**Kick-off: remote-controlled demining tiller vehicle**

Our mine-clearance organisation needs an armoured, tracked tiller for its own field teams. Hand clearance of overgrown ground is too slow and too dangerous. We will build four a year in our own workshop. Plate reaches us no larger than 2,500 by 1,250 mm.

**Clearing**
- A milled lane at least 2.5 m wide. The carrier may stand only on ground it has already milled.
- 300 mm deep in normal work, and 900 mm where mines have been buried or washed over.
- At 1 km/h, no uncut soil wider than 50 mm in either direction: that is our smallest mine.
- 12.7 kNm at the milling tool, sustained, in air of up to 35 °C.
- Mines of up to 7.5 kg of explosive go off at the tool. The machine must survive them and keep fragments in.

**Handling**
- The milling head lifts at least 450 mm clear of the ground with 500 kg of soil in it.
- Either front corner of the head takes 30 kN upward when it meets a rock.
- Travel between lanes at 3.5 km/h.
- It is driven by radio, or by a protected operator on board, but never by both at once. Loss of the radio link, or any stop button, must stop tool and tracks.

**Transport and recovery**
- At most 36 t, 3.9 m wide and 10.5 m long over everything, for our low-loader.
- Towed from the rear with 25 t bow shackles: pin 51 mm, jaw 73 mm.

**Supply and service**
- 24 V electrics, to suit our spares.
- Cutting edges are changed in the field with hand tools. The drive of the milling tool must be reachable without taking the head off the carrier.

Please come back with a layout, the load cases, and an open list of what only a test can settle.

---

**What the ground asks of the tool**

A 50 mm mine must not slip between cuts. At 1 km/h the machine moves 278 mm a second. With two chisels in each track of the drum and 210 rpm, every track is cut seven times a second, so a bite is 40 mm. One chisel a track would leave 79 mm. Across the lane, 33 tracks lie 83.3 mm apart and each chisel is 85 mm wide, so neighbours overlap.

The drum cuts forward at the bottom and upward at the front. It lifts a mine into the steel box instead of pressing it down. The price is that the soil pushes the machine back: 12.7 kNm at 560 mm radius is 23 kN.

**A lane wider than the carrier**

The tracks have 600 mm shoes on a 2,000 mm gauge, so they are 2,600 mm wide. The drum is 2,750 mm wide, which leaves 75 mm of milled ground beside each track.

The push arms can't run between hull and tracks: only 100 mm is free there, and an arm is 160 mm wide. They run outside, 50 mm from the shoes, in the furrow of the drum's end housings. Skids ahead of the housings open that furrow.

**Driving the drum within 3.9 m**

Motors in line with the drum are the simplest drive. But a motor of 290 mm and a reducer of 260 mm outside each side plate, whose outer face is 1,430 mm from the middle, make 3,960 mm. Motors inside the drum would need a fixed hollow axle, with about 100 mm of bore for three hoses a side.

So the motors lie behind a sloping baffle in the box's upper rear corner. Each drives a 3:1 planetary reducer and a toothed belt of 38 to 112 teeth, 8.84:1 in all. A 160 cm³ motor gives 890 Nm at 350 bar. Two of them, at 93 %, give 890 × 2 × 8.84 × 0.93 = 14.6 kNm against the 12.7 asked.

The drum runs in sealed spherical roller bearings, because a welded box is never quite in line. The right one is located and the left one floats 3 mm each way. A greased labyrinth stands before each inner seal.

**Two engines, one of them as ballast**

The drum takes 12.7 kNm × 22 rad/s = 279 kW, and about 355 kW at the engine after hydraulic losses. A shaft drive would lose less, but it would have to follow a head that moves 1.5 m up and down.

One large engine in the hull would leave the machine nose-heavy. The head, about 8.2 t, hangs some 1.9 m ahead of the idlers: 15.6 t·m. A separate 400 kW pack behind the hull puts 2.1 t of engine, pumps and coolers 5.0 m behind the idlers, which gives back about 10 t·m before its platform and tanks are counted.

The pack is 2,455 mm long from radiator to pumps. Set lengthwise behind the tanks, it would bring the machine to 10.54 m even without a ladder, so it lies across.

At 40 °C the radiator sheds 255 kW into 7.2 m³/s of air, which warms it by about 31 K. The drum's oil has its own cooler in the roof. Both blow outward, so tanks and batteries stand in the incoming air.

**Lifting, pushing and tilting the head**

The arms swing on the track frames, 3.7 m behind the drum. They go 16° down and 8° up. Head, 500 kg of soil and arms ask about 330 kNm. Two cylinders of 100 mm bore and 60 mm rod pull 5,027 mm² × 21 MPa = 105 kN each. On their shortest lever of 2.29 m they give 480 kNm. Counterbalance valves hold the load. For chisel changes that isn't enough, as a leak would let the head sink onto someone's hands. So the head is first let down onto two oak blocks, 300 mm high and 500 mm long, under the flat bottoms of the end housings. These lie 240 mm above the lowest chisel tips, so the drum hangs 60 mm clear and can still turn. The blocks carry 330 kNm / 3.7 m = 89 kN between them.

A screw brace over each arm sets the head's pitch by 6° each way. The worst push is a rock under one end of the drum with both tracks at full pull, 218 kN. The brace then pulls on the head, and the arm pin sees about 500 kN. A 90 mm pin bends at 160 MPa. The 50 mm brace pins reach about 310 MPa, so both kinds are made of 42CrMo4.

A flanged cross tube joins the arms into one frame. Shim packs take up the weldments' errors.

**Skids and flap**

Each skid is a 30 mm blade of wear steel on two ribs. It slopes at 42°. Of the 30 kN at its tip, 22 kN bends it: 57 MPa in the 111 mm that stand past the ribs, about 90 MPa in the ribs' thin front ends, and 34 MPa at the root. The most loaded of its four M24 bolts gets about 57 kN. The skids don't gauge depth. Two radar sensors behind the box do that.

A hinged flap closes the front of the box. It shuts against deflectors at the same 42°, and pins lock it shut or raised.

**Tracks**

Each track has its own hydraulic motor and a 56:1 final drive with a spring-applied brake: 890 Nm × 56 × 0.9 = 45 kNm, or 109 kN at the 412 mm pitch radius. Both together pull 0.69 of a 32.4 t machine's weight, about what tracks can grip. In reverse the idler takes twice the chain's pull, 218 kN, so its recoil spring is preloaded to 233 kN.

**The operator, on board or away**

The cab is welded from plate of 450 HB: 20 mm walls, a 30 mm roof and 15 mm doors. It has 40 mm ballistic glass. I take 2 MPa of blast on a pane. The largest pane, in the cab's side, then loads its 26 bolts with 35 kN each, 223 MPa in an M16.

A key gives the joysticks or the radio receiver their supply, never both. The stop buttons, the receiver's stop contacts and the controller's own relay all drop one safety unit. Pumps go to neutral, brakes close and engines stop.

**Four a year, from plate and bar**

Four machines don't carry dies or casting patterns. The structure is S355, cut from plate, sawn from stock, bent and welded. Every plate piece fits 2,500 by 1,250 mm; the box's roof and rear wall are butt-welded from two or three. The 2.8 m baffle and flap plate are sawn from wide flat. Bores that must line up, as in the flap hinge, are drilled after welding. Shafts, and all pins but those of the flap's hinge, are turned from 42CrMo4. The chisels are the same steel with brazed carbide tips.

Engines, pumps, motors, reducers, cylinders, chains, rollers, bearings, glass and seat are bought.

**Hoses, assembly and service**

Three hoses a side arch from the box roof and run above each track under a guard to the rear pack. The front engine's hoses and cables run inside the hull. Those for the cylinders leave it through a rubber-lined hole in each side, and those for the tanks at the stern.

The hull and tracks come first, then the front engine, the cab and the rear unit. The box is lowered over the drum. The stub shafts' 260 mm flanges pass the 281 mm holes in its sides, so shafts and bearings go in from outside. In the field, one M20 bolt frees a chisel, and a bolted cover opens each belt drive. Chisels are changed from the front, on firm, cleared ground, with the head on its blocks, the flap pinned open, both engines stopped and the battery isolator off, as the engines can be started by radio. When the driver turns the drum to the next chisels, everyone else stands clear.

**Check against the brief**

- Lane: met, 2,750 mm, with the tracks 75 mm inside it on a straight run. In a turn they can leave it, so the machine may turn only on cleared ground. The tracks' middle lies 3.54 m behind the drum, so a curve of 3.54² / (2 × 0.075) = 84 m radius already takes up the 75 mm. While the head is down, the controller keeps to 120 m or more by a gyro on its board, since slip can hide the 1.7 % between the tracks' speeds. At 278 mm/s that is at most 0.13° a second, and with 30 % slip the curve is still 84 m. The gyro's zero is read anew whenever the tracks stand still; this is to be tested. A strip of about 350 mm on each side is opened by the skids but not milled, so lanes must overlap.
- Depth: met by reach, 997 mm; the push that it takes there is to be tested. There the skid tips run about 290 mm deeper than the drum at level pitch; tilting the head back reduces this. At 300 mm depth they are about level with it.
- Uncut soil: met by geometry, 40 mm. Whether 12.7 kNm holds 1 km/h in hard soil is to be tested.
- Tool torque: met by the motors, 14.6 kNm, but not yet shown for the belts. At 12.7 kNm each pulls 6.35 kNm / 0.25 m = 25 kN, so their rating under milling shocks must be worked out, and wider belts, with wider pulleys and end housings, chosen if it falls short. Cooling is laid out for 40 °C and is to be tested.
- 7.5 kg mine: to be tested, on box, flap, glass and tank wall. The rear enclosure is only 8 mm sheet and is no armour, but for its front wall, which has fuel and oil behind it. That is 20 mm plate of 450 HB like the cab's walls, 0.44 t heavier than sheet. It stands 5.8 m behind the drum and the cab 3.4 m, so each square metre meets about (3.4 / 5.8)² = 0.34 of the fragments. Its slots for hoses and cables lie beside the tanks; only the oil valve's hole is before one.
- Lift: met, 543 mm clear, and still 452 mm with the head pitched fully forward; 480 kNm against 330.
- Corner load: met, about 90 MPa in the skid's ribs against a yield of 345, and 160 MPa in its most loaded bolt. Those 57 kN are well under the roughly 250 kN to which an M24 of class 10.9 is tightened.
- Travel: not shown yet. 3.5 km/h turns each track motor at 1,274 rpm, which takes 204 l/min before leakage; the travel pumps' size and speed must be fixed to give it.
- Stops and single control station: provided; to be tested.
- Mass: estimated at 32.4 t. Full tanks may add almost 1 t, so it must be weighed.
- Width: met, 3,468 mm over the cover handles.
- Length: met, 9.46 m with skids and ladder.
- Recovery: met. The two 60 mm eyes with 52 mm holes fit the shackles. With dead engines the brakes stay shut and the travel motors hold their oil, so a cap in each final drive's hub, turned round, takes the sun gear out of mesh. Nothing then brakes the machine: it must be chocked, and shackled by a rigid bar to a towing vehicle that can hold both, before the caps are turned. They are reached from beside the tracks, outside the milled lane, so the ground there must first be cleared by hand. A portable hand pump with a 20 l tank raises the head through couplings on the lift cylinders, which are still to be drawn. It needs 210 × 330 / 480 = 144 bar, and from full depth 10 l, or about 220 strokes of 45 cm³.
- 24 V: met, by two 12 V batteries in series.
- Plate size: met but for the baffle, 2,800 mm long, and the flap plate, 2,790 mm. Please tell us whether wide flat of that length reaches your workshop; if not, both must be butt-welded from shorter pieces.
- Field service: met. The drum's drive is reached through its covers, and chisels come off with hand tools while the head lies on its blocks.
- Tight spots: 50 mm between arms and shoes, and about 40 mm between lift rods and grousers with the head fully lowered and pitched. Packed stones will mark both. A scored lift rod leaks and lets the head sink, so each needs a guard. This is missed: the grousers pass 30 + 40 = 70 mm from the rod's axis, and a sleeve that slides over the cylinder's 137 mm gland would touch them. The cylinders' place has to be worked out anew.

**Open points**

The model that follows has neither the rod guards nor the hand pump's couplings yet.
- Release waits for: rod guards, hand pump couplings, belt rating, travel pump size, and your answer on wide flat.
- Only a test can settle: the push at full depth, 1 km/h in hard soil, cooling, the 7.5 kg mine, the stops, the single control station, the gyro and the mass.

design.py (build123d, millimetres) builds the pieces and their assembly, and ends with product, the parts list, where each made piece names the folder of its shop programs. Part 1 of 7:

FILE: design.py
"""Demining tiller on an armoured crawler. x runs across, y rearward from the drum's axis, z up from the ground."""
import functools
import math

from build123d import *


def sin(degrees):
    return math.sin(math.radians(degrees))


def cos(degrees):
    return math.cos(math.radians(degrees))


def polar(radius, angle, at=(0, 0)):
    return (at[0] + radius * cos(angle), at[1] + radius * sin(angle))


def heading(a, b):
    return math.degrees(math.atan2(b[1] - a[1], b[0] - a[0]))


def circle_of(d, count, start=0, at=(0, 0)):
    return [polar(d / 2, start + 360 * k / count, at) for k in range(count)]


def grid(dx, dy, nx=2, ny=2, at=(0, 0)):
    return [(at[0] + dx * (i - (nx - 1) / 2), at[1] + dy * (j - (ny - 1) / 2)) for i in range(nx) for j in range(ny)]


EDGE_BREAK = 0.4  # on the cut edges of plates, bent sheets and open sawn ends, for the hand and for the paint

# ---- Fasteners and pins
HEX_HEAD = {6: (10, 4), 8: (13, 5.3), 10: (16, 6.4), 12: (18, 7.5), 16: (24, 10), 20: (30, 12.5), 24: (36, 15)}  # ISO 4017: across flats, height
PITCH = {3: 0.5, 4: 0.7, 6: 1, 8: 1.25, 10: 1.5, 12: 1.75, 16: 2, 20: 2.5, 24: 3}
CLEAR = {3: 3.4, 4: 4.5, 6: 6.6, 8: 9, 10: 11, 12: 13.5, 16: 17.5, 20: 22, 24: 25}
PIN_D, PIN_PLAY, LUG_T, LUG_GAP, LUG_RISE, LUG_R, EYE_W = 50, 0.25, 25, 51, 95, 55, 50
END_PLAY, WASHER_T, FIT_UP = 0.5, 10, 0.4  # FIT_UP: the play of a piece that is welded into a hole
PIN_THREAD, END_THREAD, KEY_PLAY = 32, 40, 0.4
PIN_GRIP = LUG_GAP + 2 * LUG_T + END_PLAY
WEDGE_T, NIPPLE_D, GREASE_WAY = 3.4, 10, 6  # wedge-locking washers M20, and grease nipples M10 x 1
BOLTS = {  # ISO 4017, class 10.9 from M16: diameter, length. Those without a wedge washer or lock nut go in with thread locker, but for the lock screws
    "Chisel bolt": (20, 100), "Stub bolt": (20, 55), "Housing bolt": (20, 60), "Cap bolt": (10, 30), "End bolt": (20, 45), "Reducer bolt": (16, 50), "Flange bolt": (20, 55),
    "Motor plate bolt": (20, 55), "Jack screw": (16, 90), "Hatch bolt": (12, 30), "Cover bolt": (10, 20), "Skid bolt": (24, 60), "Hinge cap bolt": (12, 25), "Lock screw": (12, 25),
    "Pin bolt": (16, 35), "Trunnion bolt": (20, 60), "Cheek bolt": (20, 60), "Sprocket bolt": (20, 90), "Final drive bolt": (20, 90), "Adjuster bolt": (20, 60), "Roller bolt": (16, 55),
    "Top roller bolt": (16, 40), "Guard bolt": (20, 45), "Belly bolt": (16, 40), "Grille bolt": (16, 35), "Panel bolt": (8, 16), "Clamp bolt": (10, 100), "Mount bolt": (16, 40),
    "Bracket bolt": (16, 45), "Deck mount bolt": (16, 30), "Bell bolt": (10, 45), "Front radiator bolt": (12, 40), "Rear radiator bolt": (12, 30), "Valve bolt": (12, 35),
    "Window bolt": (16, 45), "Sill bolt": (16, 45), "Cooler bolt": (12, 50), "Seat bolt": (12, 35), "Device bolt": (6, 12), "Box bolt": (6, 16), "Hem bolt": (10, 20),
    "Service bolt": (8, 16), "Tank bolt": (10, 20), "Battery bolt": (10, 180), "Cab bolt": (24, 200), "Frame bolt": (20, 80), "Sensor bolt": (10, 20), "Recoil bolt": (16, 70),
    "Tank cover bolt": (10, 25), "Filter bolt": (12, 35), "Oil cooler bolt": (12, 30), "Isolator bolt": (6, 12)}
NUT_H = {16: 14.8, 20: 18, 24: 21.5}  # ISO 4032
SCREWS = {"Board screw": (3, 8), "Lid screw": (4, 12)}  # ISO 4762

# ---- Drum
DRUM_Z, WORK_W, CORE_D, CORE_WALL, TIP_R = 590, 2750, 711, 30, 560
TOOL_TRACKS, TOOL_STEP, TOOL_LAG = 33, 60, 1  # two tools a track, opposite each other; the rows lag from the middle outward
HOLDER_T, TOOL_SEAT, HOLDER_BACK, TOOL_BOLT_RISE = 50, (-45, 420), 70, 55
CHISEL_W, CHISEL_T, CHISEL_HEEL, CHISEL_RELIEF = 85, 50, 110, 30
TIP_SEAT, TIP_T, TIP_SEAT_R = (40, 105), 12, 1
TIP_SEGMENTS, TIP_GAP, TIP_SHIM = 3, 0.5, 0.5
DISC_X, DISC_T, HUB_D, HUB_L, HUB_X, SPIGOT_D = 1270, 50, 264, 65, 1325, 120
WRAP_D, WRAP_WALL, WRAP_L = 324, 12, 75
DISC_GAP, DISC_LUGS, DISC_LUG_W = 3, 8, 50  # the root gap takes up the tube's tolerance; the lugs are ground to its measured bore and centre the disc
HUB_GAP, HUB_COLLAR_D, HUB_COLLAR_AT = 1, 277, DISC_X - HUB_X  # the collar lies on the disc's inner face
WEIGHT_R, WEIGHT_ANGLE, WEIGHT_T = (200, 295), 100, 40
STUB_FLANGE_D, STUB_FLANGE_T, STUB_BOLTS = 260, 25, circle_of(215, 10, 18)
BEARING_X, BEARING_BORE, BEARING_D, BEARING_W, FLOAT = 1402, 140, 210, 53, 3  # spherical roller bearing 23028
JOURNAL_D, BEARING_SEAT_D = BEARING_BORE + 0.03, BEARING_D + 0.05  # ground to m6 and G7
SEAL_BORE, SEAL_D, SEAL_W = 160, 190, 15  # DIN 3760 shaft seal
HOUSING_X, HOUSING_L, HOUSING_SPIGOT, HOUSING_D, HOUSING_W = 1380, 80, 280, 390, 296
HOUSING_BOLTS = [polar(168, half + a) for half in (0, 180) for a in (-45, -15, 15, 45)]
CAP_D, CAP_T, CAP_BOLTS, CAP_THREAD = 265, 14, circle_of(238, 6), 20
GROOVE_R, GROOVE_W, GROOVE_DEPTH, FIN_T, LABYRINTH_GAP = (113, 130), 10, 12, 7, 4  # a greased labyrinth before each seal; the gap leaves the left bearing its float
PURGE_D, PURGE_AT, PURGE_THREAD, GREASE_FITTING_L = 5, 65, 9, 22  # the grease way to the inner groove, and its port along the housing
LABYRINTH_BORE = SEAL_BORE - 0.08  # a shrink fit, both faces ground

# ---- Drum drive
BELT_PITCH, BELT_W, BIG_TEETH, SMALL_TEETH, BELT_CENTRES, BELT_ANGLE = 14, 125, 112, 38, 752, 42  # 14MGT-2590-125
BIG_R, SMALL_R = (round(z * BELT_PITCH / math.pi / 2 - 1.4, 1) for z in (BIG_TEETH, SMALL_TEETH))
PULLEY_X, PULLEY_W, PULLEY_HUB, BIG_BORE, SMALL_BORE = 1484, 130, 120, 130, 70
BIG_KEY, SMALL_KEY = (32, 18, 100, 11), (20, 12, 100, 7.5)  # DIN 6885 A, two opposite each other: width, height, length, depth in the shaft
MOTOR_AT = polar(BELT_CENTRES, BELT_ANGLE)
REDUCER_RATIO, REDUCER_D, REDUCER_L, REDUCER_PILOT, REDUCER_BOLTS = 3, 220, 260, 140, circle_of(180, 6, 30)
SAE_D_PILOT, SAE_D_BOLTS, SAE_D_FLANGE, FLANGE_T, SPLINE_D = 152.4, grid(161.6, 161.6), 200, 25, 44  # SAE D four-bolt flange
MOTOR_L, MOTOR_PORTS, MOTOR_DRAIN = 290, [(-33, -45), (-33, 45)], (100, -170)  # ISO 6162-2 DN 32 ports
MOTOR_PLATE, MOTOR_PLATE_T, MOTOR_PLATE_BOLTS, MOTOR_TRAVEL = (230, 390), 25, grid(130, 320), 16
JACK_AT, JACK_RISE, JACK_T = (MOTOR_AT[0] - MOTOR_PLATE[0] / 2, MOTOR_AT[1] + 100), 17, 30
PICKUP_R, PICKUP_RISE, PICKUP_HOLE = 290, 100, (330, 570)

# ---- Box: sizes in its side plane are (y, height over the drum's axis)
WALL_X, WALL_T, CASE_X, CASE_T, COVER_T = 1400, 30, 1622, 12, 10
WALL_OUT = WALL_X + WALL_T
BOX_REAR, REAR_T, BOX_TOP, CASE_TOP, CASE_BOTTOM, REAR_BOTTOM = 720, 25, 830, 800, -320, -190
BOX_BACK = BOX_REAR + REAR_T
ROOF_V, ROOF_T, ROOF_SEAM = 630, 30, 290  # roof and rear wall are butt-welded from plates that fit the cutting table
BAFFLE_R, BAFFLE_T = 580, 20
HATCH_AT, HATCH, HATCH_T, HATCH_BOLTS = (860, 515), (680, 370), 12, grid(210, 330, 4, 2)
HOSE_D, GROMMET_HOLE = 46, 64
HOSE_HOLES = [(650, MOTOR_AT[0] + v) for u, v in MOTOR_PORTS] + [(WALL_OUT - REDUCER_L + MOTOR_DRAIN[1], MOTOR_AT[0])]
PICKUP_EXIT = (1100, 420)
FRAME_X, FRAME_DEPTH, SHELF_T, FRAME_SKIN, SHELF_V = 1170, 245, 20, 15, (REAR_BOTTOM, 430, BOX_TOP - 20)
CELL_H = [b - a - SHELF_T for a, b in zip(SHELF_V, SHELF_V[1:])]
FRAME_BACK = BOX_BACK + FRAME_DEPTH + FRAME_SKIN
WEB_DEPTH = FRAME_DEPTH + FRAME_SKIN + 15  # shelves and webs stand out past the backs, which are welded in between them from outside

# ---- Flap
KNUCKLE_D, KNUCKLE_WALL, KNUCKLE_PITCH, MIDDLE_KNUCKLE, HINGE_PIN_D = 90, 20, 246, 330, 49
HINGE = (-620, ROOF_V + ROOF_T + KNUCKLE_D / 2)
KNUCKLE_STOCK, KNUCKLE_NIPPLE = 2, 60  # left a side in the bores, which are drilled in line after welding; the nipple from the middle of a flap knuckle
KNUCKLE_X = [MIDDLE_KNUCKLE / 2 + KNUCKLE_PITCH * (k + 0.5) for k in range(5)]  # on flap and roof in turn
FLAP_X, FLAP_H, FLAP_T, FLAP_NOTCH, ROOF_NOTCH = MIDDLE_KNUCKLE / 2 + 5 * KNUCKLE_PITCH, 705, 25, 65, 95
LIP, LIP_WALL, LIP_V = (40, 60), 5, FLAP_NOTCH + 22  # an angle that stands on its toes
LIP_LEAN = heading((LIP_WALL, LIP_WALL), LIP[::-1])
FLAP_RIB_V, RIB_T, RIB_DEPTH = 330, 20, 90
SLOPE = 42  # of deflectors, housings and skids; the flap shuts on it
FLAP_SHUT = 90 + SLOPE
FLAP_LEVER, FLAP_BASE, FLAP_PORTS = polar(220, 32), (320, 880), (160, 580)
FLAP_PIN = (HINGE[0] + FLAP_LEVER[0], HINGE[1] + FLAP_LEVER[1])
LOCK_R, LOCK_ANGLE, LOCK_D, LOCK_GUIDE_L, LOCK_GUIDE_WALL, LOCK_DRAW = 200, 70, 40, 70, 14, 45
LOCK_AT, LOCK_SHUT_AT = polar(LOCK_R, LOCK_ANGLE, HINGE), polar(LOCK_R, LOCK_ANGLE + FLAP_SHUT, HINGE)
LOCK_GUIDE_D, LOCK_SCREW_AT = LOCK_D + 2 + 2 * LOCK_GUIDE_WALL, 16  # from the guide's outer end
HINGE_CAP_BOLTS = [(-55, 0), (55, 0)]
LOCK_NOSE, FLAP_STOP = 60, (60, 60, 30)  # the lock lug ends so far behind its hole, where it meets the stop


def slope(along, depth=0):
    """A point down the slope from the hinge, and under the shut flap's face."""
    return polar(KNUCKLE_D / 2 + FLAP_T + depth, SLOPE - 90, polar(along, SLOPE + 180, HINGE))


# ---- End housings and skids
NOSE_S, NOSE_T, NOSE_DEPTH, RIM_BEND = 610, 30, 260, 40
SKID_S, SKID_L, SKID_W, SKID_T, SKID_X, SKID_SPLAY = NOSE_S + NOSE_T, 930, 288, 30, 1310, 8
SKID_WEB_X, SKID_BOLTS = (1440, 1560), grid(145, 105, at=(1437.5, -137.5))
DEFLECTOR_X, DEFLECTOR_S, DEFLECTOR_T = 1160, 150, 20
UPPER_RIM = [(BOX_REAR, CASE_TOP), slope((slope(0)[1] - CASE_TOP) / sin(SLOPE)), slope(NOSE_S)]
LOWER_RIM = [slope(NOSE_S, 235), slope(NOSE_S, (slope(NOSE_S)[1] - CASE_BOTTOM) / cos(SLOPE)), (440, CASE_BOTTOM), (590, REAR_BOTTOM), (BOX_REAR, REAR_BOTTOM)]
BELT_OPENING = [(-270, -270), (270, -270), (680, 180), (680, 745), (260, 745), (-270, 200)]
BELT_COVER = [(-315, -315), (290, -315), (725, 162), (725, 790), (241, 790), (-315, 218)]
BELT_COVER_BOLTS = [(-285, -285), (0, -290), (275, -290), (490, -62), (700, 172), (700, 470), (695, 765), (475, 766), (252, 766), (-22, 486), (-292, 208), (-292, -40)]
PATCH_AT, PATCH = (-510, 290), (280, 460)
COVER_PEGS, PEG_D, PEG_L, HANDLE_AT, HANDLE_L = [(360, 766), (-157, 347)], 16, 40, [(60, 450), (440, 450)], 160  # the loosened cover hangs on its pegs
SENSOR_AT, SENSOR_TILT, SENSOR_BOLTS, SENSOR_FOOT_T = (1570, 1100), 20, grid(120, 0, 2, 1), 8  # (x, z) behind the box; it looks down and outward at untilled ground

# ---- Push arms, braces and lift cylinders: (y, z)
ARM_X, ARM_W, ARM_H, ARM_WALL, ARM_PIVOT = 1430, 160, 200, 16, (3700, 400)
ARM_PIN_D, BUSH_D, ARM_EYE_W, ARM_EYE_L, ARM_CAP_T, ARM_LUG_T, ARM_LUG_RISE = 90, 100, 100, 150, 30, 30, 115
ARM_EYE_R, CHEEK_R = 85, 70
ARM_PIN = (BOX_BACK + ARM_LUG_RISE, 720)
ARM_L, ARM_ANGLE = math.dist(ARM_PIN, ARM_PIVOT), heading(ARM_PIN, ARM_PIVOT)
ARM_SHIM_T, CROSS_SHIM_T = 5, 6  # packs that are made up on assembly, from nothing to twice this, for the weldments' tolerances
ARM_GAP = ARM_EYE_W + 2 * (ARM_SHIM_T + END_PLAY)
ARM_GRIP = ARM_GAP + 2 * ARM_LUG_T + END_PLAY
BALL_EYE_R, BALL_EYE_W, BALL_D, BALL_W, BALL_RING_D, BALL_RING_W = 113, 80, 115, 60, 130, 50  # weld-on rod end GF 90 DO
CROSS_ALONG, CROSS_FLANGE, CROSS_FLANGE_T, CROSS_BOLTS = 305, (230, 280), 25, grid(75, 224, 3, 2)  # the tube that makes one frame of the two arms
BRACE_ALONG = 1100
BRACE_FOOT = polar(ARM_H / 2 + LUG_RISE, ARM_ANGLE + 90, polar(BRACE_ALONG, ARM_ANGLE, ARM_PIN))
BRACE_HEAD = (BOX_BACK + LUG_RISE, 1290)
BRACE_L = math.dist(BRACE_FOOT, BRACE_HEAD)
BRACE_THREAD, BRACE_LEAD, BRACE_D, BRACE_WALL, BRACE_NUT_AT, BRACE_NUT_L, BRACE_NUT_THREAD, LOCK_NUT_T, ROD_END_L = 52, 3, 89, 12, 150, 130, 80, 26, 230
LIFT_X, LIFT_TRUNNION, LIFT_EYE = 780, (1720, 1770), (FRAME_BACK + 50, 930)  # fully lowered and pitched, the rods stay 40 off the grousers of a chain that is taken up all the way
LIFT_EYE_R, LIFT_WEB_TOE = 60, 200
LIFT_ROD_D, LIFT_BARREL_D, LIFT_FRONT, LIFT_BACK, LIFT_ROD_L, COLLAR_W, LIFT_PIN_D = 60, 121, 640, 660, 1295, 160, 60
CHEEK_L, CHEEK_T, CHEEK_ANGLE, CHEEK_BUSH_D, YOKE_D, YOKE_WALL, YOKE_PLUG_L, YOKE_BOLTS = 290, 30, 142, 70, 168, 20, 30, circle_of(205, 10, 18)
YOKE_PLUG_D = 250
YOKE_AT, YOKE_END = polar(-CHEEK_L, CHEEK_ANGLE, LIFT_TRUNNION), LIFT_X + COLLAR_W / 2 + 2
LIFT_UP, LIFT_DOWN, PITCH_RANGE = 8, 16, 6

# ---- Undercarriage
GAUGE_X, SHOE_W, CHAIN_PITCH, LINKS, SPROCKET_TEETH, LINK_H, CHAIN_BUSH_D = 1000, 600, 190, 48, 27, 104, 60  # the chain takes every second tooth
PITCH_R = CHAIN_PITCH / 2 / sin(360 / SPROCKET_TEETH)
WHEEL_BASE = (LINKS - SPROCKET_TEETH / 2) * CHAIN_PITCH / 2
IDLER_Y, AXLE_Z = 1900, 530
SPROCKET_Y, SPROCKET_T, SPROCKET_BOLTS = IDLER_Y + WHEEL_BASE, 60, circle_of(500, 18, 10)
FINAL_RATIO, FINAL_SPIGOT, FINAL_HUB_D, FINAL_BOLTS = 56, 280, 440, circle_of(340, 24, 7.5)
ROLLER_R, TOP_ROLLER_R, ROLLER_FOOT, ROLLER_HALF = 100, 75, 45, 127
ROLLER_Z, TOP_ROLLER_Z = AXLE_Z - PITCH_R + LINK_H / 2 + ROLLER_R, AXLE_Z + PITCH_R - LINK_H / 2 - TOP_ROLLER_R
ROLLER_Y, TOP_ROLLER_Y = [2400 + 445 * k for k in range(6)], (3000, 4000)
ROLLER_BOLTS, TOP_ROLLER_BOLTS = grid(130, 310), [(-60, -130), (60, -130)]  # along, across
RAIL_Y, RAIL_END, RAIL_IN, RAIL_W, RAIL_H, RAIL_WALL = 1690, 4740, 133, 75, 165, 20
RAIL_Z, RAIL_OUT = ROLLER_Z + ROLLER_FOOT, RAIL_IN + RAIL_W
RAIL_TOP = RAIL_Z + RAIL_H
TUNNEL_Y, TUNNEL_END, TUNNEL_H, TUNNEL_T, TUNNEL_BEND, PAD_T = 2350, 4720, 220, 10, 25, 20
TUNNEL = [(RAIL_OUT, 0), (RAIL_OUT, TUNNEL_H), (-RAIL_OUT, TUNNEL_H), (-RAIL_OUT, 0)]
GUIDE_W, GUIDE_H, GUIDE_WALL, SLIDE_PLAY = 80, 120, 12, 3  # SLIDE_PLAY: each side of the idler's slide and over it, as rolled and welded sections need
FORK_RIB_Y, FORK_RIB_TAPER, FORK_RIB_END, FORK_RIB_W, FORK_RIB_T = 1760, 440, 3050, 85, 50  # a side force of 58 kN on the idler bends the fork with 170 MPa
FORK_BRIDGE_W, FORK_BRIDGE_T = 115, 80
YOKE_BACK, ADJUSTER_BOLTS, SPRING_AT, SPRING_L, SPRING_D, SPRING_WIRE, RECOIL = 470, grid(320, 0, 2, 1), 660, 780, 270, 62, 50
TIE_ROD_D, TIE_ROD_OUT, RECOIL_PLATE_T, SEAT_T, SEAT_HOLE, RECOIL_BOLTS = 48, 50, 40, 50, 120, grid(130, 130)
SEAT_AT = SPRING_AT + SPRING_L + RECOIL_PLATE_T
TRUNNION_PAD_T, TRUNNION_D, TRUNNION_FLANGE_T, TRUNNION_SPIGOT, TRUNNION_BOLTS = 60, 230, 30, 100, circle_of(180, 6, 30)
TRUNNION_X = GAUGE_X + RAIL_OUT + TRUNNION_PAD_T
GUARD_Y, GUARD_L, GUARD_T, GUARD_BOLT_Y = 3860, 1600, 25, (3930, 4180, 4430, 4680)

# ---- Hull and bonnet
HULL_X, HULL_T, HULL_FRONT, HULL_SEAM, HULL_REAR, HULL_BOTTOM, HULL_TOP = 600, 30, 1450, 3400, 5550, 300, 1170
HULL_IN = HULL_X - HULL_T
DRIVE_Y, DRIVE_TOP, DRIVE_T, BULKHEAD_Y, BULKHEAD_H = 4500, 960, 60, 4830, 320  # thick plates, bulkhead and stern make a box for the final drives
DRIVE_FACE = DRIVE_T - HULL_T
BEAM_Y, BEAM_Z, BEAM, BEAM_WALL = (2750, 4300), 520, (300, 240), 12
SADDLE_T, SADDLE_Y, SADDLE_LEG = 40, 105, 60  # two on each beam end carry its moment over the tunnel to the outer rail
TOW_EYE_RISE, TOW_EYE_R, TOW_HOLE = 110, 75, 52  # for a 25 t shackle
NOSE_PATH, HULL_NOSE_T = [(0, 550), (0, 260), (190, 0)], 15
BELLY_Y, BELLY_L, BELLY_T, LEDGE_W, LEDGE_T = 1680, 1280, 20, 60, 20
BELLY_BOLTS = grid(2 * HULL_IN - LEDGE_W, 520, 2, 3)
BONNET_TOP, BONNET_SEAM, BONNET_REAR, BONNET_LEAN, GUARD_TOP_T = 1900, 2150, 3370, 100, 15
LOOM_HOLE = (2000, 1300)
GRILLE_Z, GRILLE_T, GRILLE_BOLTS = HULL_BOTTOM + NOSE_PATH[0][1], 15, grid(2 * HULL_IN - LEDGE_W, 300, 2, 4)
GRILLE_H = BONNET_TOP - GRILLE_Z
HOOD_T, HOOD_H, HOOD_BEND = 8, 235, 40
HOOD = [(HULL_X, 0), (HULL_X, HOOD_H), (-HULL_X, HOOD_H), (-HULL_X, 0)]
HOOD_Z = BONNET_TOP + GUARD_TOP_T - HOOD_H
PANEL_Y, PANEL_Z, PANEL_TOP, COAMING_TOP = 2100, 1190, 1740, 1240
HOOD_POST, HOOD_POST_Y, HOOD_BOLT_Z = (60, 560, 12), (2410, 3130), 1770  # they carry the hood while the panels are off
PANEL_BOLTS = grid(360, 500, 4, 2, at=(2770, 1465)) + grid(0, 280, 1, 2, at=(2125, 1465))
EXHAUST_AT, EXHAUST_D, INTAKE_AT, INTAKE_D, LAMP_AT = (290, 2320), 89, (0, 3050), 130, (-420, 2090)
PIPE_WALL, PIPE_OVER, EXHAUST_L, EXHAUST_RAKE, INTAKE_L = 4, 190, 320, 30, 130
HORN_AT, STUD_D, STUD_PITCH = (420, 2090), 16, 1.5  # horn, reversing alarm and camera stand on hollow studs
PIPE_ROOM, PIPE_CLAMP_L = 25, 80  # the pipes are clamped to their engines, and rock with them in wide holes
BOARD_Y, BOARD_L, BOARD_Z, BOARD_T = (1755, 3465), 1710, 1160, 10  # 100 over the grousers; two a side fit the cutting table
BOARD = [(0, 0), (620, 0), (620, 90)]
HOSE_X, CLAMP_H, CLAMP_PITCH, CLAMP_BOLTS = (990, 1050, 1110), 80, BOARD_L / 3, grid(210, 0, 2, 1)
HOSE_Z, CLAMP_ALONG = BOARD_Z + BOARD_T + CLAMP_H / 2, [(k + 0.5) * CLAMP_PITCH for k in range(3)]
HOSE_GUARD, HOSE_GUARD_T, HOSE_GUARD_BEND, HOSE_GUARD_END = [(135, -70), (135, 0), (-135, 0), (-135, -70)], 5, 10, 40
DECK_BEAM_W, DECK_BEAM_T, DECK_BEAM_TOP, HULL_LID_Y, LID_SLOT_Y = 240, 40, 1150, 5290, 5400

# ---- Engines and what they drive
MOUNT_D, MOUNT_H, FOOT_T, BRACKET_T = 100, 50, 20, 25
SAE_1_PILOT, SAE_1_BOLTS = 511.2, circle_of(530.2, 6, 30)  # SAE 1 flywheel housing; every second hole is used
CRANK_Z, FLYWHEEL_Y, FRONT_ENGINE = 950, 3300, (1120, 560, 290, 700)  # length, width, below and above the crank
FRONT_FEET, FRONT_FOOT_V = grid(920, 700, at=(0, -560)), -100
REAR_CRANK, REAR_FLYWHEEL_X, REAR_ENGINE = (6930, 1450), 500, (1400, 660, 340, 760)
REAR_FEET = grid(900, 1000, at=(0, -700))
FRONT_SILENCER, REAR_SILENCER, REAR_PIPE_D = (200, 670), (260, 560), 152  # diameter and length; the rear engine's 1.26 m3/s of exhaust leaves at 77 m/s
PUMP_DRIVE_L, PUMP_SPREAD, DRUM_PUMP_L, TRAVEL_PUMP_L, ADAPTER_T = 180, 360, 430, 800, 25
RADIATOR_Y, FRONT_RADIATOR, REAR_RADIATOR_X, REAR_RADIATOR = 1640, (980, 900), -1265, (1080, 1540)
RADIATOR_Z, RADIATOR_BOLTS, RADIATOR_DEPTH, CORE_INSET = GRILLE_Z, grid(760, 100), 160, (40, 80)
RADIATOR_BAFFLE_T, RADIATOR_GAP, RADIATOR_SEAL_W, RADIATOR_SEAL_T = 6, 8, 25, 12  # each radiator squeezes its foam by a third
# At 355 kW and 40 C the rear radiator sheds 255 kW of coolant and charge-air heat to 7.2 m3/s of air, 5.2 m/s at its core, and the oil cooler 76 kW to 3.4 m3/s, 5.1 m/s.
# Both fans blow outward, so tanks and batteries stand in the air that comes in
OIL_COOLER, OIL_COOLER_AT, OIL_COOLER_BOLTS = (860, 1020), (1010, 6930), grid(760, 950)
VALVE_AT, VALVE_BOLTS = (1980, 620), grid(200, 200)
VALVE_PORTS = grid(60, 60, 3, 2, at=(0, 95))

# ---- Cab: its armour is quenched plate of 450 HB, welded with preheat
CAB_Z, CAB_T, CAB_FRONT, CAB_FRONT_X, CAB_X, CAB_CORNER, CAB_REAR = DECK_BEAM_TOP + MOUNT_H + 20, 20, 3420, 600, 860, 4050, 5260  # inner faces
CAB_WAIST, CAB_EAVE, CAB_PEAK, CAB_TOP, CAB_LEAN, CAB_ROOF_T = 630, 1470, 1525, 1620, 200, 30  # over the floor
DOOR_WALL_L = math.hypot(CAB_X - CAB_FRONT_X, CAB_CORNER - CAB_FRONT)
REAR_WALL_L = math.hypot(CAB_LEAN, CAB_EAVE - CAB_T - CAB_WAIST)
CAB_MOUNTS = [(480, 3560), (480, 5080)]
CAB_MOUNT_D, CAB_MOUNT_NECK, CAB_MOUNT_SLEEVE, CUSHION_D, CUSHION_H, SNUBBER_T = 140, 70, 40, 130, 30, 15  # captive: bolt and snubber hold the cab if the rubber tears
SILL_L, SILL_W, SILL_T, SILL_BOLTS, SILL_Y = 1100, 50, 25, grid(320, 0, 4, 1), 4650
SCREEN, SCREEN_V, REVEAL, SIDE_WINDOW, SIDE_WINDOW_AT, DOOR_WINDOW, DOOR_WINDOW_AT = (920, 400), 940, 55, (760, 600), (510, 940), (330, 380), (340, 830)
GLASS_T, GLASS_LAP, SEAT_RING_W, SEAT_RING_T = 40, 30, 95, 20
FRAME_T, FRAME_W, POCKET_IN, WINDOW_BOLT_LINE, WINDOW_BOLT_PITCH, WINDOW_THREAD = 20, 85, 35, 60, 130, 30  # from the opening; frames and bolts bear 2 MPa on any pane
BED_T, DOOR_SEAT_T = 5, 15  # a bed on each face of the glass takes up its tolerance
GLAZING_T = GLASS_T + 2 * BED_T
DOOR_AT, DOOR, DOOR_T, DOOR_LAP, DOOR_HINGE_V, LATCH_AT = (340, 695), (600, 1250), 15, 30, (250, 1100), (130, 430)
DOOR_HINGE = (DOOR_AT[0] + DOOR[0] / 2 + 16, CAB_T + 16)
DOOR_GAP, DOOR_SEAL_T, DOOR_SEAL_W = 4, 6, 22  # the shut door squeezes its seal by a third
DOOR_IN = CAB_T + DOOR_GAP
COOLER_Y, COOLER_L, COOLER_W, COOLER_TOP_W, COOLER_H, COOLER_SEAM, CONDENSER = 3650, 950, 1020, 790, 325, 85, (760, 210)
COOLER_BOLTS = grid(800, 700, at=(0, COOLER_Y + COOLER_L / 2))
AIR_HOLE_D, AIR_BAFFLE_L, AIR_BAFFLE_T, AIR_GAP = 300, 600, 12, 50  # no straight line leads through the roof into the cab
SEAT_Y, SEAT_H, SEAT_BOLTS = 4480, 290, grid(360, 360)  # a seated eye is 1060 over the floor, 80 under the top of the screen
CONSOLE_AT, CONSOLE_H, PANEL_T, POST_WALL, JOYSTICK_V, BUTTON_V, JOYSTICK_BOLTS = (420, 4300), 436, 4, 8, -130, 130, grid(76, 76)
DEVICE_D, DEVICE_HOLE, DEVICE_NOTCH = 22, 22.3, (3.2, 24.1)  # IEC 60947-5-1 mounting hole with its key notch, for panels of 1 to 6
DEVICE_THREAD, DEVICE_NECK, CONTACT_BLOCK = 14, (20, 10), (30, 44, 42)
SWITCH_AT, GLAND_AT, GLAND_THREAD, GLAND_REACH, CONTROLLER_Y = (55, BUTTON_V), [(150, 4800), (250, 4840)], 50, 29, 5000  # glands M50 x 1.5
BOX_SIZE, BOX_WALL, BOX_EARS, BOX_LID_T = (220, 160, 50), 12, grid(244, 100), 3
LID_SCREWS, PCB, PCB_T, PCB_SCREWS, PCB_RISE = grid(206, 146), (170, 110), 1.6, grid(158, 98), 16
BOX_EAR, BOX_EAR_T, BOX_FLOOR, BOX_CORNER = 22, 8, 5, 9.5
BOX_WELLS = ((BOX_SIZE[0] - 2 * BOX_WALL, PCB[1] - 24), (PCB[0] - 24, BOX_SIZE[1] - 2 * BOX_WALL))
SOCKET_X, SOCKET_V = (-60, -20, 20, 60), 32
HEADER_X, HEADER_Y, HEADER_MIDDLE, LED_AT, LIGHT_PIPE_D = (-69, -32, 5, 42), -43, (13.5, -1.5, 9.9), (-5, 45), 4  # on the board
GRAB_AT, GRAB_L, GRAB_RISE, GRAB_D, GRAB_BEND = (4110, 1450), 700, 80, 20, 40
DOOR_OPEN, CATCH_AT, CATCH_T = 156, (DOOR_HINGE[0] - 123, 400), 4  # the open door's catch takes hold of the grab rail
DEVICE_AT, DEVICE_BOLTS, SAFETY_UNIT = (420, 4850), grid(170, 0, 2, 1), (140, 140, 110)  # the safety unit on the right, the receiver on the left
AERIAL_Y, AERIAL_H = 4900, 400  # behind the air conditioner

# ---- Rear unit
REAR_X, REAR_Y, REAR_L, REAR_TOP, SKIN_T, BAND_H = 1500, 5800, 1700, 2650, 8, 440
TANK_WALL_T = 20  # the front wall, before fuel and oil, is of the cab's armour; the side walls lap its ends
PLATFORM_Y, PLATFORM_L, PLATFORM_Z, JOIST, JOIST_WALL, DECK_T, JOIST_X = 5740, 1820, 970, 160, 12, 12, (515, 1420)
DECK_Z = PLATFORM_Z + JOIST / 2 + DECK_T
PANEL_W, SKIN_H = 2 * REAR_X / 3, REAR_TOP - SKIN_T - DECK_Z
STRUT_FOOT, STRUT_HEAD, STRUT, STRUT_CAP_T = (HULL_REAR + LUG_RISE, 560), (7050, PLATFORM_Z - JOIST / 2 - LUG_RISE), 120, 20
STRUT_L = math.dist(STRUT_FOOT, STRUT_HEAD)
HEM_W, HEM_T, HEM_BOLTS, BOW, BOW_WALL = 55, 10, grid(550, 0, 6, 1), 60, 5
SERVICE, SERVICE_PITCH, SERVICE_BOLTS, SERVICE_LAP = (960, 500), 502, grid(910, 400), (50, 38)  # two at each end and six along the engine's back
SIDE_OPENING_AT, REAR_OPENING_AT = (REAR_CRANK[0] - REAR_Y - SKIN_T, (SKIN_H - BAND_H) / 2), (0, SKIN_H / 2)
SIDE_SERVICE_AT, REAR_SERVICE_AT = grid(0, SERVICE_PITCH, 1, 2, SIDE_OPENING_AT), grid(0, SERVICE_PITCH, 1, 3, REAR_OPENING_AT)
TANK_PANEL, TANK_PANEL_AT, TANK_PANEL_BOLTS = (560, SERVICE[1] + SERVICE_PITCH), (290, SIDE_OPENING_AT[1]), grid(510, 300, 2, 4)  # before the tanks' covers
LOUVRE, LOUVRE_PITCH = (415, 20), (435, 28)  # 0.7 m2 out at the left end and 0.44 in the roof, 2.2 m2 in at the back and the right end
DUCT_T, DUCT_W, DUCT_DEPTH = 4, REAR_RADIATOR[0] + 10, REAR_X - SKIN_T + REAR_RADIATOR_X - RADIATOR_DEPTH / 2 - RADIATOR_GAP  # it leads the hot air out
LADDER_X, RUNG_L, RUNG_RISE, RUNG_PITCH, RUNGS = 1110, 320, 160, 330, 6  # up to the fillers
REAR_HOSE_X, REAR_HOSE_Z, REAR_LOOM_Z = (1220, 1280, 1340), 1180, 1280
TANK_AT, TANK, TANK_T, TANK_BEND, TANK_FOOT_T, TANK_BOLTS = (620, 6110), (1000, 480, 1100), 5, 10, 10, grid(930, 530)  # the bolts stand clear of the ports
TANK_PORTS, TANK_OUTLET, PORT_THREAD, BOSS_L, NECK_L = (-300, 300), (250, 90), 27, 25, 500  # ISO 6149 M27 x 2 ports
FILLER_X, FILLER_HOLE = 760, 120  # the necks stand out of the roof lids
OIL_THREAD, OIL_OUTLETS, OIL_FRONT_OUTLET, ADAPTER_L = 60, (220, 360), (-400, 70), 35  # ISO 6149 M60 x 2: one for each drum pump, and one for the travel pump
SUCTION_VALVE_L, BALL_VALVE_L, SUMP_X, SUMP_HOLE = 130, 70, 200, 110  # each tank drains through the deck, outboard of its middle
TANK_COVER_V, TANK_COVER_D, TANK_COVER_HOLE, TANK_RING_T, TANK_COVER_BOLTS = 280, 400, 320, 20, circle_of(360, 12, 15)
TANK_BAFFLE, TANK_BAFFLE_Y = (700, 1000), 60  # returning oil goes round its inner end, 1.2 m at 0.03 m/s, before it reaches the drum pumps' outlets
FILTER_AT, FILTER_FLANGE, FILTER_BOWL, FILTER_HEAD, FILTER_BOLTS = (330, -80), (280, 15), (190, 480), (200, 190), circle_of(245, 4, 45)  # diameters and heights
CASE_DRAIN_AT, CASE_DRAIN, DIP = (-60, -90), (110, 130), 900  # filter and case drains let their oil out so far under the tank's top, 700 below its level
TRAY_AT, TRAY_PLACES, BATTERY, STRAP_T, BATTERY_BOLTS = (1290, 7030), grid(0, 370, 1, 2), (175, 353, 175), 5, grid(220, 0, 2, 1)
BATTERY_AT = [(TRAY_AT[0] + u, TRAY_AT[1] + v) for u, v in TRAY_PLACES]
SPACER_D, SPACER_WALL = 24, 5
FUSE_BOX_AT, FUSE_BOX_BOLTS, ISOLATOR_AT, REAR_STOP_AT, SWITCH_PLATE = (200, 700), grid(230, 0, 2, 1), (-130, 480), (-290, 480), 130  # on the right rear panel
ISOLATOR_HOLE, ISOLATOR_BOLTS, ISOLATOR_STUDS, ISOLATOR_DEPTH = 70, grid(76, 76), grid(40, 0, 2, 1), 95
CAMERA_AT, CAMERA_TILT, ALARM_AT = (0, REAR_Y + REAR_L - 40), 45, (250, REAR_Y + REAR_L - 60)  # the camera sees from the ladder's foot to the horizon
REAR_EXHAUST, REAR_INTAKE = (-250, REAR_CRANK[0] + EXHAUST_AT[0]), (REAR_FLYWHEEL_X + INTAKE_AT[1] - FLYWHEEL_Y, REAR_CRANK[0])  # the hot side looks away from the tanks
REAR_STACK_L, REAR_INTAKE_L = 550, 330
ROOF_LID_AT, ROOF_LID, ROOF_LID_BOLTS = (-200, 310), (560, 480), grid(360, 440)  # over the oil filter and the fuel gauge

# ---- Holes for hoses and cables: length, width, and the depth and wall of the rubber that lines them
LOOM_D, LEAD_HOLE_D, SUCTION_HOLE_D, LID_SLOT, PANEL_SLOT, WING_SLOT = 140, 14, 110, (400, 120), (230, 130), (220, 80)
GROMMETS = {"Loom grommet": (LOOM_D, LOOM_D, HULL_T, 3), "Lid grommet": (*LID_SLOT, DECK_T, 3),
            "Panel grommet": (*PANEL_SLOT, TANK_WALL_T, 3), "Wing grommet": (*WING_SLOT, TANK_WALL_T, 3), "Suction grommet": (SUCTION_HOLE_D, SUCTION_HOLE_D, TANK_WALL_T, 3),
            "Lead grommet": (LEAD_HOLE_D, LEAD_HOLE_D, HATCH_T, 3), "Blind grommet": (LEAD_HOLE_D, LEAD_HOLE_D, HATCH_T, None)}
GROMMET_SQUEEZE, STERN_HOLE = 0.8, (TANK_AT[0] + OIL_FRONT_OUTLET[0], 1090)


def piece(build):
    """Builds a piece once, and gives it its name."""
    @functools.cache
    @functools.wraps(build)
    def once():
        part = build()
        part.label = build.__name__.removeprefix("make_").replace("_", " ").capitalize()
        return part
    return once


CORNER, FOOT, STANDING = (Align.MIN, Align.MIN), (Align.CENTER, Align.MIN), (Align.CENTER, Align.CENTER, Align.MIN)


def holes(points, d, plane=Plane.XY, depth=None):
    """Holes square to a plane: through everything, or so deep under it."""
    with Locations(plane), Locations(*points):
        Hole(d / 2, depth)


def blind(points, d, depth, plane, pitch=None):
    """Tapped holes under a plane, with the drill's run-out below the thread."""
    pitch = pitch or PITCH[d]
    core, run_out = d - pitch, 3 * pitch
    holes(points, d, plane, depth)
    holes(points, core, plane, depth + run_out)
    with Locations(plane.offset(-depth - run_out) * Rot(180, 0, 0)), Locations(*[(u, -v) for u, v in points]):
        Cone(core / 2, 0, 0.3 * core, align=STANDING, mode=Mode.SUBTRACT)


def contour(*points):
    """A polygon; a third number chamfers that corner."""
    corners = []
    for before, point, after in zip(points[-1:] + points[:-1], points, points[1:] + points[:1]):
        here = point[:2]
        corners += [polar(point[2], heading(here, other), here) for other in (before, after)] if len(point) > 2 else [here]
    Polygon(*corners, align=None)


def bent(path, t, radius):
    """The section of a bent sheet, whose thickness lies to the left of the path."""
    ways = [heading(a, b) for a, b in zip(path, path[1:])]
    turns = [0, *((b - a + 180) % 360 - 180 for a, b in zip(ways, ways[1:])), 0]
    other = [polar(t / cos(turn / 2), way + turn / 2 + 90, p) for p, way, turn in zip(path, ways[:1] + ways, turns)]
    Polygon(*path, *reversed(other), align=None)
    for p, q, turn in list(zip(path, other, turns))[1:-1]:
        for corner, outside in ((p, turn > 0), (q, turn < 0)):
            fillet(vertices().sort_by_distance((*corner, 0))[0], radius + t * outside)


def tangent(point, centre, radius, hand):
    """Where a line from a point touches a circle."""
    return polar(radius, heading(centre, point) + hand * math.degrees(math.acos(radius / math.dist(point, centre))), centre)


def lug_outline(base, rise, radius):
    """An eye about the origin on a foot that lies along x = -rise."""
    a, b = (-rise, -base / 2), (-rise, base / 2)
    Polygon(a, tangent(a, (0, 0), radius, 1), tangent(b, (0, 0), radius, -1), b, align=None)
    Circle(radius)


def link_outline(length, r0, r1):
    """Two rounds, at the origin and along x, with their tangents."""
    angle = math.degrees(math.acos((r0 - r1) / length))
    Polygon(polar(r0, -angle), polar(r1, -angle, (length, 0)), polar(r1, angle, (length, 0)), polar(r0, angle), align=None)
    Circle(r0)
    with Locations((length, 0)):
        Circle(r1)


def box_section(w, h, wall):
    RectangleRounded(w, h, 2 * wall)
    RectangleRounded(w - 2 * wall, h - 2 * wall, wall, mode=Mode.SUBTRACT)


def angle_section(w, h, wall):
    contour((0, 0), (w, 0), (w, wall), (wall, wall), (wall, h), (0, h))


def tube_section(d, wall):
    Circle(d / 2)
    Circle(d / 2 - wall, mode=Mode.SUBTRACT)


def block(x, y, z, mode=Mode.ADD):
    """A box between two values on each axis."""
    with Locations((x[0], y[0], z[0])):
        Box(x[1] - x[0], y[1] - y[0], z[1] - z[0], align=Align.MIN, mode=mode)


def boss(points, d, start, end, plane=Plane.XY, mode=Mode.ADD):
    """Rounds square to a plane, between two heights over it."""
    with Locations(plane.offset(start)), Locations(*points):
        Cylinder(d / 2, end - start, align=STANDING, mode=mode)


MIDDLE = [(0, 0)]
UPWARD = Plane((0, 0, 0), (-1, 0, 0), (0, 1, 0))  # looks along +y: its points are (-x, z)


@functools.cache
def bolt(name):
    d, length = BOLTS[name]
    with BuildPart() as part:
        with BuildSketch():
            RegularPolygon(HEX_HEAD[d][0] / 2, 6, major_radius=False)
        extrude(amount=HEX_HEAD[d][1])
        boss(MIDDLE, d, -length, 0)
    made = part.part
    made.label = name
    return made


@functools.cache
def screw(name):
    d, length = SCREWS[name]
    with BuildPart() as part:
        boss(MIDDLE, 1.5 * d + 1, 0, d)
        boss(MIDDLE, d, -length, 0)
        with BuildSketch(Plane.XY.offset(d)):
            RegularPolygon((d + 2) / 4, 6, major_radius=False)
        extrude(amount=-0.55 * d, mode=Mode.SUBTRACT)
    made = part.part
    made.label = name
    return made


@functools.cache
def grommet(name):
    """A rubber lining for a hole, with a flange on the face of the wall."""
    length, width, depth, wall = GROMMETS[name]

    def outline(more, mode=Mode.ADD):
        SlotOverall(length + more, width + more, mode=mode) if length > width else Circle((width + more) / 2, mode=mode)
    with BuildPart() as part:
        for more, amount in ((GROMMET_SQUEEZE, -depth), (16, 3)):
            with BuildSketch():
                outline(more)
                if wall:
                    outline(-2 * wall, Mode.SUBTRACT)
            extrude(amount=amount)
    made = part.part
    made.label = name
    return made


def wedge_washer():
    with BuildPart() as part:
        with BuildSketch():
            tube_section(30.7, 4.65)
        extrude(amount=WEDGE_T)
    return part.part


@piece
def make_chisel_washer():
    return wedge_washer()


@piece
def make_wedge_washer():
    return wedge_washer()


def nut(d):
    with BuildPart() as part:
        with BuildSketch():
            RegularPolygon(HEX_HEAD[d][0] / 2, 6, major_radius=False)
        extrude(amount=NUT_H[d])
        holes(MIDDLE, d)
    return part.part


def u_bar(rise, length):
    """Round bar that stands on x = 0 and runs up z."""
    with BuildPart() as part:
        with BuildLine(Plane.XZ) as path:
            FilletPolyline((0, 0), (rise, 0), (rise, length), (0, length), radius=GRAB_BEND)
        with BuildSketch(Plane.YZ):
            Circle(GRAB_D / 2)
        sweep(path=path.line)
    return part.part


@piece
def make_jack_nut():
    return nut(16)


@piece
def make_frame_nut():
    return nut(20)


@piece
def make_cab_nut():
    return nut(24)


@piece
def make_grease_nipple():
    with BuildPart() as part:
        with BuildSketch():
            RegularPolygon(5.5, 6, major_radius=False)
        extrude(amount=4)
        boss(MIDDLE, NIPPLE_D, -7, 0)
        boss(MIDDLE, 6.5, 4, 11)
    return part.part


def keyways(key, bore, middle):
    """Two DIN 6885 keyways in a shaft along z, opposite each other."""
    width, height, length, depth = key
    with BuildPart(mode=Mode.PRIVATE) as cutter:
        with BuildSketch(Plane.YZ.offset(bore / 2 - depth)):
            with Locations((0, middle)):
                SlotOverall(length + KEY_PLAY, width, rotation=90)
        extrude(amount=height)
        mirror(about=Plane.YZ)
    add(cutter.part, mode=Mode.SUBTRACT)


def hub_keyways(key, bore):
    reach = bore / 2 + key[1] - key[3] + KEY_PLAY
    block((-reach, reach), (-key[0] / 2, key[0] / 2), (0, PULLEY_W), Mode.SUBTRACT)


@piece
def make_slot_washer():
    with BuildPart() as part:
        with BuildSketch():
            tube_section(37, 8)
        extrude(amount=3)
    return part.part


# ================================================================ Drum
@piece
def make_drum_tube():
    with BuildPart() as part:
        with BuildSketch():
            tube_section(CORE_D, CORE_WALL)
        extrude(amount=WORK_W / 2, both=True)
        chamfer(part.edges().filter_by(GeomType.CIRCLE), EDGE_BREAK)
    return part.part


@piece
def make_drum_disc():
    with BuildPart() as part:
        with BuildSketch():
            Circle(CORE_D / 2 - CORE_WALL - DISC_GAP)
            with PolarLocations(0, DISC_LUGS // 2, angular_range=180):
                Rectangle(CORE_D, DISC_LUG_W)
            Circle(CORE_D / 2 - CORE_WALL - FIT_UP / 2, mode=Mode.INTERSECT)
        extrude(amount=DISC_T)
        holes(MIDDLE, HUB_D + 2 * HUB_GAP)
    return part.part


@piece
def make_drum_hub():
    """While they are welded in, a mandrel through both hubs holds them in line, square and at the box's measured width."""
    with BuildPart() as part:
        with BuildSketch(Plane.XZ):
            contour((SPIGOT_D / 2, -HUB_L), (HUB_COLLAR_D / 2, -HUB_L, 1), (HUB_COLLAR_D / 2, HUB_COLLAR_AT), (HUB_D / 2, HUB_COLLAR_AT), (HUB_D / 2, 0, 1), (SPIGOT_D / 2, 0, 1))
        revolve(axis=Axis.Z)
        holes(STUB_BOLTS, 20)
    return part.part


@piece
def make_wrap_ring():
    """Turns round the bearing housing and keeps wire away from the seal."""
    with BuildPart() as part:
        with BuildSketch():
            tube_section(WRAP_D, WRAP_WALL)
        extrude(amount=WRAP_L)
    return part.part


@piece
def make_balance_weight():
    """Two on each disc, drawn opposite each other. On the balancing stand they are turned toward the light side, 2.8 kg m each at most, and welded."""
    reach = 2 * WEIGHT_R[1]
    with BuildPart() as part:
        with BuildSketch():
            tube_section(2 * WEIGHT_R[1], WEIGHT_R[1] - WEIGHT_R[0])
            Polygon((0, 0), polar(reach, -WEIGHT_ANGLE / 2), polar(reach, WEIGHT_ANGLE / 2), align=None, mode=Mode.INTERSECT)
        extrude(amount=WEIGHT_T)
    return part.part


@piece
def make_tool_holder():
    """About the drum's axis; the tool cuts toward +x."""
    u, w = TOOL_SEAT
    with BuildPart() as part:
        with BuildSketch():
            contour((-235, 255), (55, 340), (55, 365), (u + CHISEL_T, w), (u, w), (u, w + 98), (u - HOLDER_BACK, w + 85), (u - HOLDER_BACK, w + 25), (-235, 290))
            Circle(CORE_D / 2, mode=Mode.SUBTRACT)
            with Locations(TOOL_SEAT):
                Circle(6, mode=Mode.SUBTRACT)  # relief for the chisel's heel
        extrude(amount=HOLDER_T)
        holes([(w + TOOL_BOLT_RISE, HOLDER_T / 2)], CLEAR[20], Plane.YZ)
    return part.part


@piece
def make_chisel():
    rise = math.tan(math.radians(CHISEL_RELIEF))
    with BuildPart() as part:
        with BuildSketch():
            contour((0, 0), (CHISEL_T, 0), (CHISEL_T, TIP_SEAT[1]), TIP_SEAT, (TIP_SEAT[0], CHISEL_HEEL + rise * TIP_SEAT[0]), (0, CHISEL_HEEL))
            fillet(vertices().sort_by_distance((*TIP_SEAT, 0))[0], TIP_SEAT_R)
        extrude(amount=CHISEL_W / 2, both=True)
        holes([(TOOL_BOLT_RISE, 0)], 20, Plane.YZ)
    return part.part


@piece
def make_chisel_tip():
    """Short segments on a copper-cored shim, which yields as steel and carbide shrink apart. The chisel backs them to the top."""
    height = TIP_R - TOOL_SEAT[1] - TIP_SEAT[1]
    with BuildPart() as part:
        with BuildSketch():
            contour((0, 0, TIP_SEAT_R), (TIP_T, 0), (TIP_T, height), (0, height - TIP_T * math.tan(math.radians(CHISEL_RELIEF))))
        extrude(amount=CHISEL_W / 2, both=True)
        for k in range(1, TIP_SEGMENTS):
            z = CHISEL_W * (k / TIP_SEGMENTS - 0.5)
            block((TIP_SHIM, TIP_T), (0, height), (z - TIP_GAP / 2, z + TIP_GAP / 2), Mode.SUBTRACT)
    return part.part

@piece
def make_stub_shaft():
    """It ends 2 short of the pulley's hub, so that the end bolt clamps pulley, spacer and inner ring against the shoulder."""
    seat, step, end = BEARING_X - HUB_X, BEARING_X + BEARING_W - HUB_X - 1, PULLEY_X + PULLEY_HUB - 2 - HUB_X
    spigot, journal, nose = SPIGOT_D / 2 - 0.03, JOURNAL_D / 2, BIG_BORE / 2 - 0.02
    with BuildPart() as part:
        with BuildSketch(Plane.XZ):
            contour((0, -15), (spigot, -15, 1), (spigot, 0), (STUB_FLANGE_D / 2, 0, 1), (STUB_FLANGE_D / 2, STUB_FLANGE_T, 1), (SEAL_BORE / 2, STUB_FLANGE_T, 2),
                    (SEAL_BORE / 2, seat, 2), (journal, seat), (journal, step, 1), (nose, step), (nose, end, 1), (0, end))
        revolve(axis=Axis.Z)
        holes(STUB_BOLTS, CLEAR[20])
        keyways(BIG_KEY, BIG_BORE, PULLEY_X + PULLEY_HUB / 2 - HUB_X)
        blind(MIDDLE, 20, END_THREAD, Plane.XY.offset(end))
    return part.part


@piece
def make_bearing_housing():
    flange, shoulder = WALL_OUT - HOUSING_X, BEARING_X - FLOAT - HOUSING_X
    with BuildPart() as part:
        with BuildSketch(Plane.XZ):
            contour((SEAL_D / 2, 0, 1), (HOUSING_SPIGOT / 2, 0, 1), (HOUSING_SPIGOT / 2, flange), (HOUSING_D / 2, flange), (HOUSING_D / 2, HOUSING_L),
                    (BEARING_SEAT_D / 2, HOUSING_L, 1), (BEARING_SEAT_D / 2, shoulder), (SEAL_D / 2, shoulder))
            with Locations(*[(r, 0) for r in GROOVE_R]):
                Rectangle(GROOVE_W, GROOVE_DEPTH, align=FOOT, mode=Mode.SUBTRACT)
        revolve(axis=Axis.Z)
        Box(HOUSING_D, HOUSING_W, HOUSING_L, align=STANDING, mode=Mode.INTERSECT)
        holes(HOUSING_BOLTS, CLEAR[20])
        blind(CAP_BOLTS, 10, CAP_THREAD, Plane.XY.offset(HOUSING_L))
        boss([(0, GROOVE_R[0])], PURGE_D, 0, PURGE_AT + PURGE_D, mode=Mode.SUBTRACT)
        boss([(0, PURGE_AT)], PURGE_D, GROOVE_R[0], HOUSING_W / 2, UPWARD, Mode.SUBTRACT)
        blind([(0, PURGE_AT)], NIPPLE_D, PURGE_THREAD, UPWARD.offset(HOUSING_W / 2), 1)
    return part.part


def labyrinth_ring():
    """From the stub shaft's flange, with its two fins still one."""
    bore, face = LABYRINTH_BORE / 2, HOUSING_X - LABYRINTH_GAP - HUB_X - STUB_FLANGE_T
    inner, outer, tip = GROOVE_R[0] - FIN_T / 2, GROOVE_R[1] + FIN_T / 2, face + GROOVE_DEPTH
    with BuildPart() as part:
        with BuildSketch(Plane.XZ):
            contour((bore, 0, 2.5), (88, 0), (88, 15), (outer, 15, 1), (outer, tip), (inner, tip), (inner, face), (bore, face, 1))
        revolve(axis=Axis.Z)
    return part.part


@piece
def make_labyrinth_ring():
    """Shrunk onto the stub shaft. Grease fills the room before the seal's lip, and drives the soil out past the fins."""
    blank = labyrinth_ring()
    with BuildPart() as part:
        add(blank)
        with BuildSketch(Plane.XY.offset(blank.bounding_box().max.Z)):
            tube_section(2 * GROOVE_R[1] - FIN_T, GROOVE_R[1] - GROOVE_R[0] - FIN_T)
        extrude(amount=-GROOVE_DEPTH, mode=Mode.SUBTRACT)
    return part.part


@piece
def make_grease_fitting():
    with BuildPart() as part:
        with BuildSketch():
            RegularPolygon(6, 6, major_radius=False)
        extrude(amount=GREASE_FITTING_L)
        boss(MIDDLE, NIPPLE_D, -7, 0)
    return part.part


@piece
def make_remote_nipple():
    with BuildPart() as part:
        add(make_grease_nipple())
        boss(MIDDLE, NIPPLE_D, -CASE_T, 0)
        boss(MIDDLE, 8, -CASE_T - GREASE_FITTING_L, -CASE_T)  # for the grease line
    return part.part


@piece
def make_bearing_cap():
    spigot = BEARING_X + BEARING_W + FLOAT - HOUSING_X - HOUSING_L
    with BuildPart() as part:
        with BuildSketch(Plane.XZ):
            contour((SEAL_D / 2, spigot, 0.5), (BEARING_D / 2 - 0.1, spigot, 0.5), (BEARING_D / 2 - 0.1, 0), (CAP_D / 2, 0, 0.5), (CAP_D / 2, CAP_T, 1), (SEAL_D / 2, CAP_T, 1))
        revolve(axis=Axis.Z)
        holes(CAP_BOLTS, CLEAR[10])
    return part.part


@piece
def make_locating_ring():
    """Two fix the right bearing; the left one floats."""
    with BuildPart() as part:
        with BuildSketch():
            tube_section(BEARING_D - 0.6, 9)
        extrude(amount=FLOAT)
    return part.part


@piece
def make_bearing_outer():
    with BuildPart() as part:
        with BuildSketch(Plane.XZ):
            contour((93, 0), (BEARING_D / 2, 0, 2), (BEARING_D / 2, BEARING_W, 2), (93, BEARING_W), (98, BEARING_W - 14), (98, 14))
        revolve(axis=Axis.Z)
    return part.part


@piece
def make_bearing_inner():
    """With its two rows of rollers as one ring."""
    with BuildPart() as part:
        with BuildSketch(Plane.XZ):
            contour((BEARING_BORE / 2, 0, 2), (79, 0), (79, 3), (93.9, 3), (97.9, 14), (97.9, BEARING_W - 14), (93.9, BEARING_W - 3), (79, BEARING_W - 3), (79, BEARING_W), (BEARING_BORE / 2, BEARING_W, 2))
        revolve(axis=Axis.Z)
    return part.part


@piece
def make_shaft_seal():
    rim = SEAL_D / 2 + 0.2  # the standard's press allowance
    with BuildPart() as part:
        with BuildSketch(Plane.XZ):
            contour((SEAL_BORE / 2, 0), (rim, 0), (rim, SEAL_W), (SEAL_D / 2 - 3, SEAL_W), (SEAL_D / 2 - 3, 3), (SEAL_BORE / 2 + 4, 3), (SEAL_BORE / 2 + 4, 11), (SEAL_BORE / 2, 11))
        revolve(axis=Axis.Z)
    return part.part


@piece
def make_pulley_spacer():
    length = PULLEY_X - BEARING_X - BEARING_W
    with BuildPart() as part:
        with BuildSketch(Plane.XZ):
            contour((BIG_BORE / 2 + 0.05, 0, 1), (SEAL_BORE / 2, 0, 2), (SEAL_BORE / 2, length, 1), (BIG_BORE / 2 + 0.05, length, 1))
        revolve(axis=Axis.Z)
    return part.part


# ================================================================ Drum drive
@piece
def make_drum_pulley():
    with BuildPart() as part:
        with BuildSketch():
            Circle(BIG_R)
            with PolarLocations(BIG_R - 1.5, BIG_TEETH):
                Rectangle(9, 7, mode=Mode.SUBTRACT)
        extrude(amount=PULLEY_W)
        with BuildSketch(Plane.XZ):
            contour((0, PULLEY_HUB), (105, PULLEY_HUB), (110, 60), (BIG_R - 28, 60), (BIG_R - 24, PULLEY_W), (0, PULLEY_W))
            contour((105, 0), (BIG_R - 24, 0), (BIG_R - 28, 35), (110, 35))
        revolve(axis=Axis.Z, mode=Mode.SUBTRACT)
        holes(MIDDLE, BIG_BORE)
        holes(circle_of(330, 6), 80)
        hub_keyways(BIG_KEY, BIG_BORE)
    return part.part


@piece
def make_motor_pulley():
    with BuildPart() as part:
        with BuildSketch():
            Circle(SMALL_R)
            with PolarLocations(SMALL_R - 1.5, SMALL_TEETH):
                Rectangle(9, 7, mode=Mode.SUBTRACT)
        extrude(amount=PULLEY_W)
        for z in (0, PULLEY_W - 2):
            boss(MIDDLE, 2 * SMALL_R + 30, z, z + 2)  # flanges
        holes(MIDDLE, SMALL_BORE)
        holes(MIDDLE, 120, Plane.XY.offset(PULLEY_W), PULLEY_W - PULLEY_HUB)
        hub_keyways(SMALL_KEY, SMALL_BORE)
    return part.part


@piece
def make_toothed_belt():
    """Drawn as its back, which lies on the pulleys' lands: the teeth are left out"""
    with BuildPart() as part:
        with BuildSketch():
            link_outline(BELT_CENTRES, BIG_R + 4.5, SMALL_R + 4.5)
        extrude(amount=BELT_W / 2, both=True)
        with BuildSketch():
            link_outline(BELT_CENTRES, BIG_R, SMALL_R)
        extrude(amount=BELT_W, both=True, mode=Mode.SUBTRACT)
    return part.part
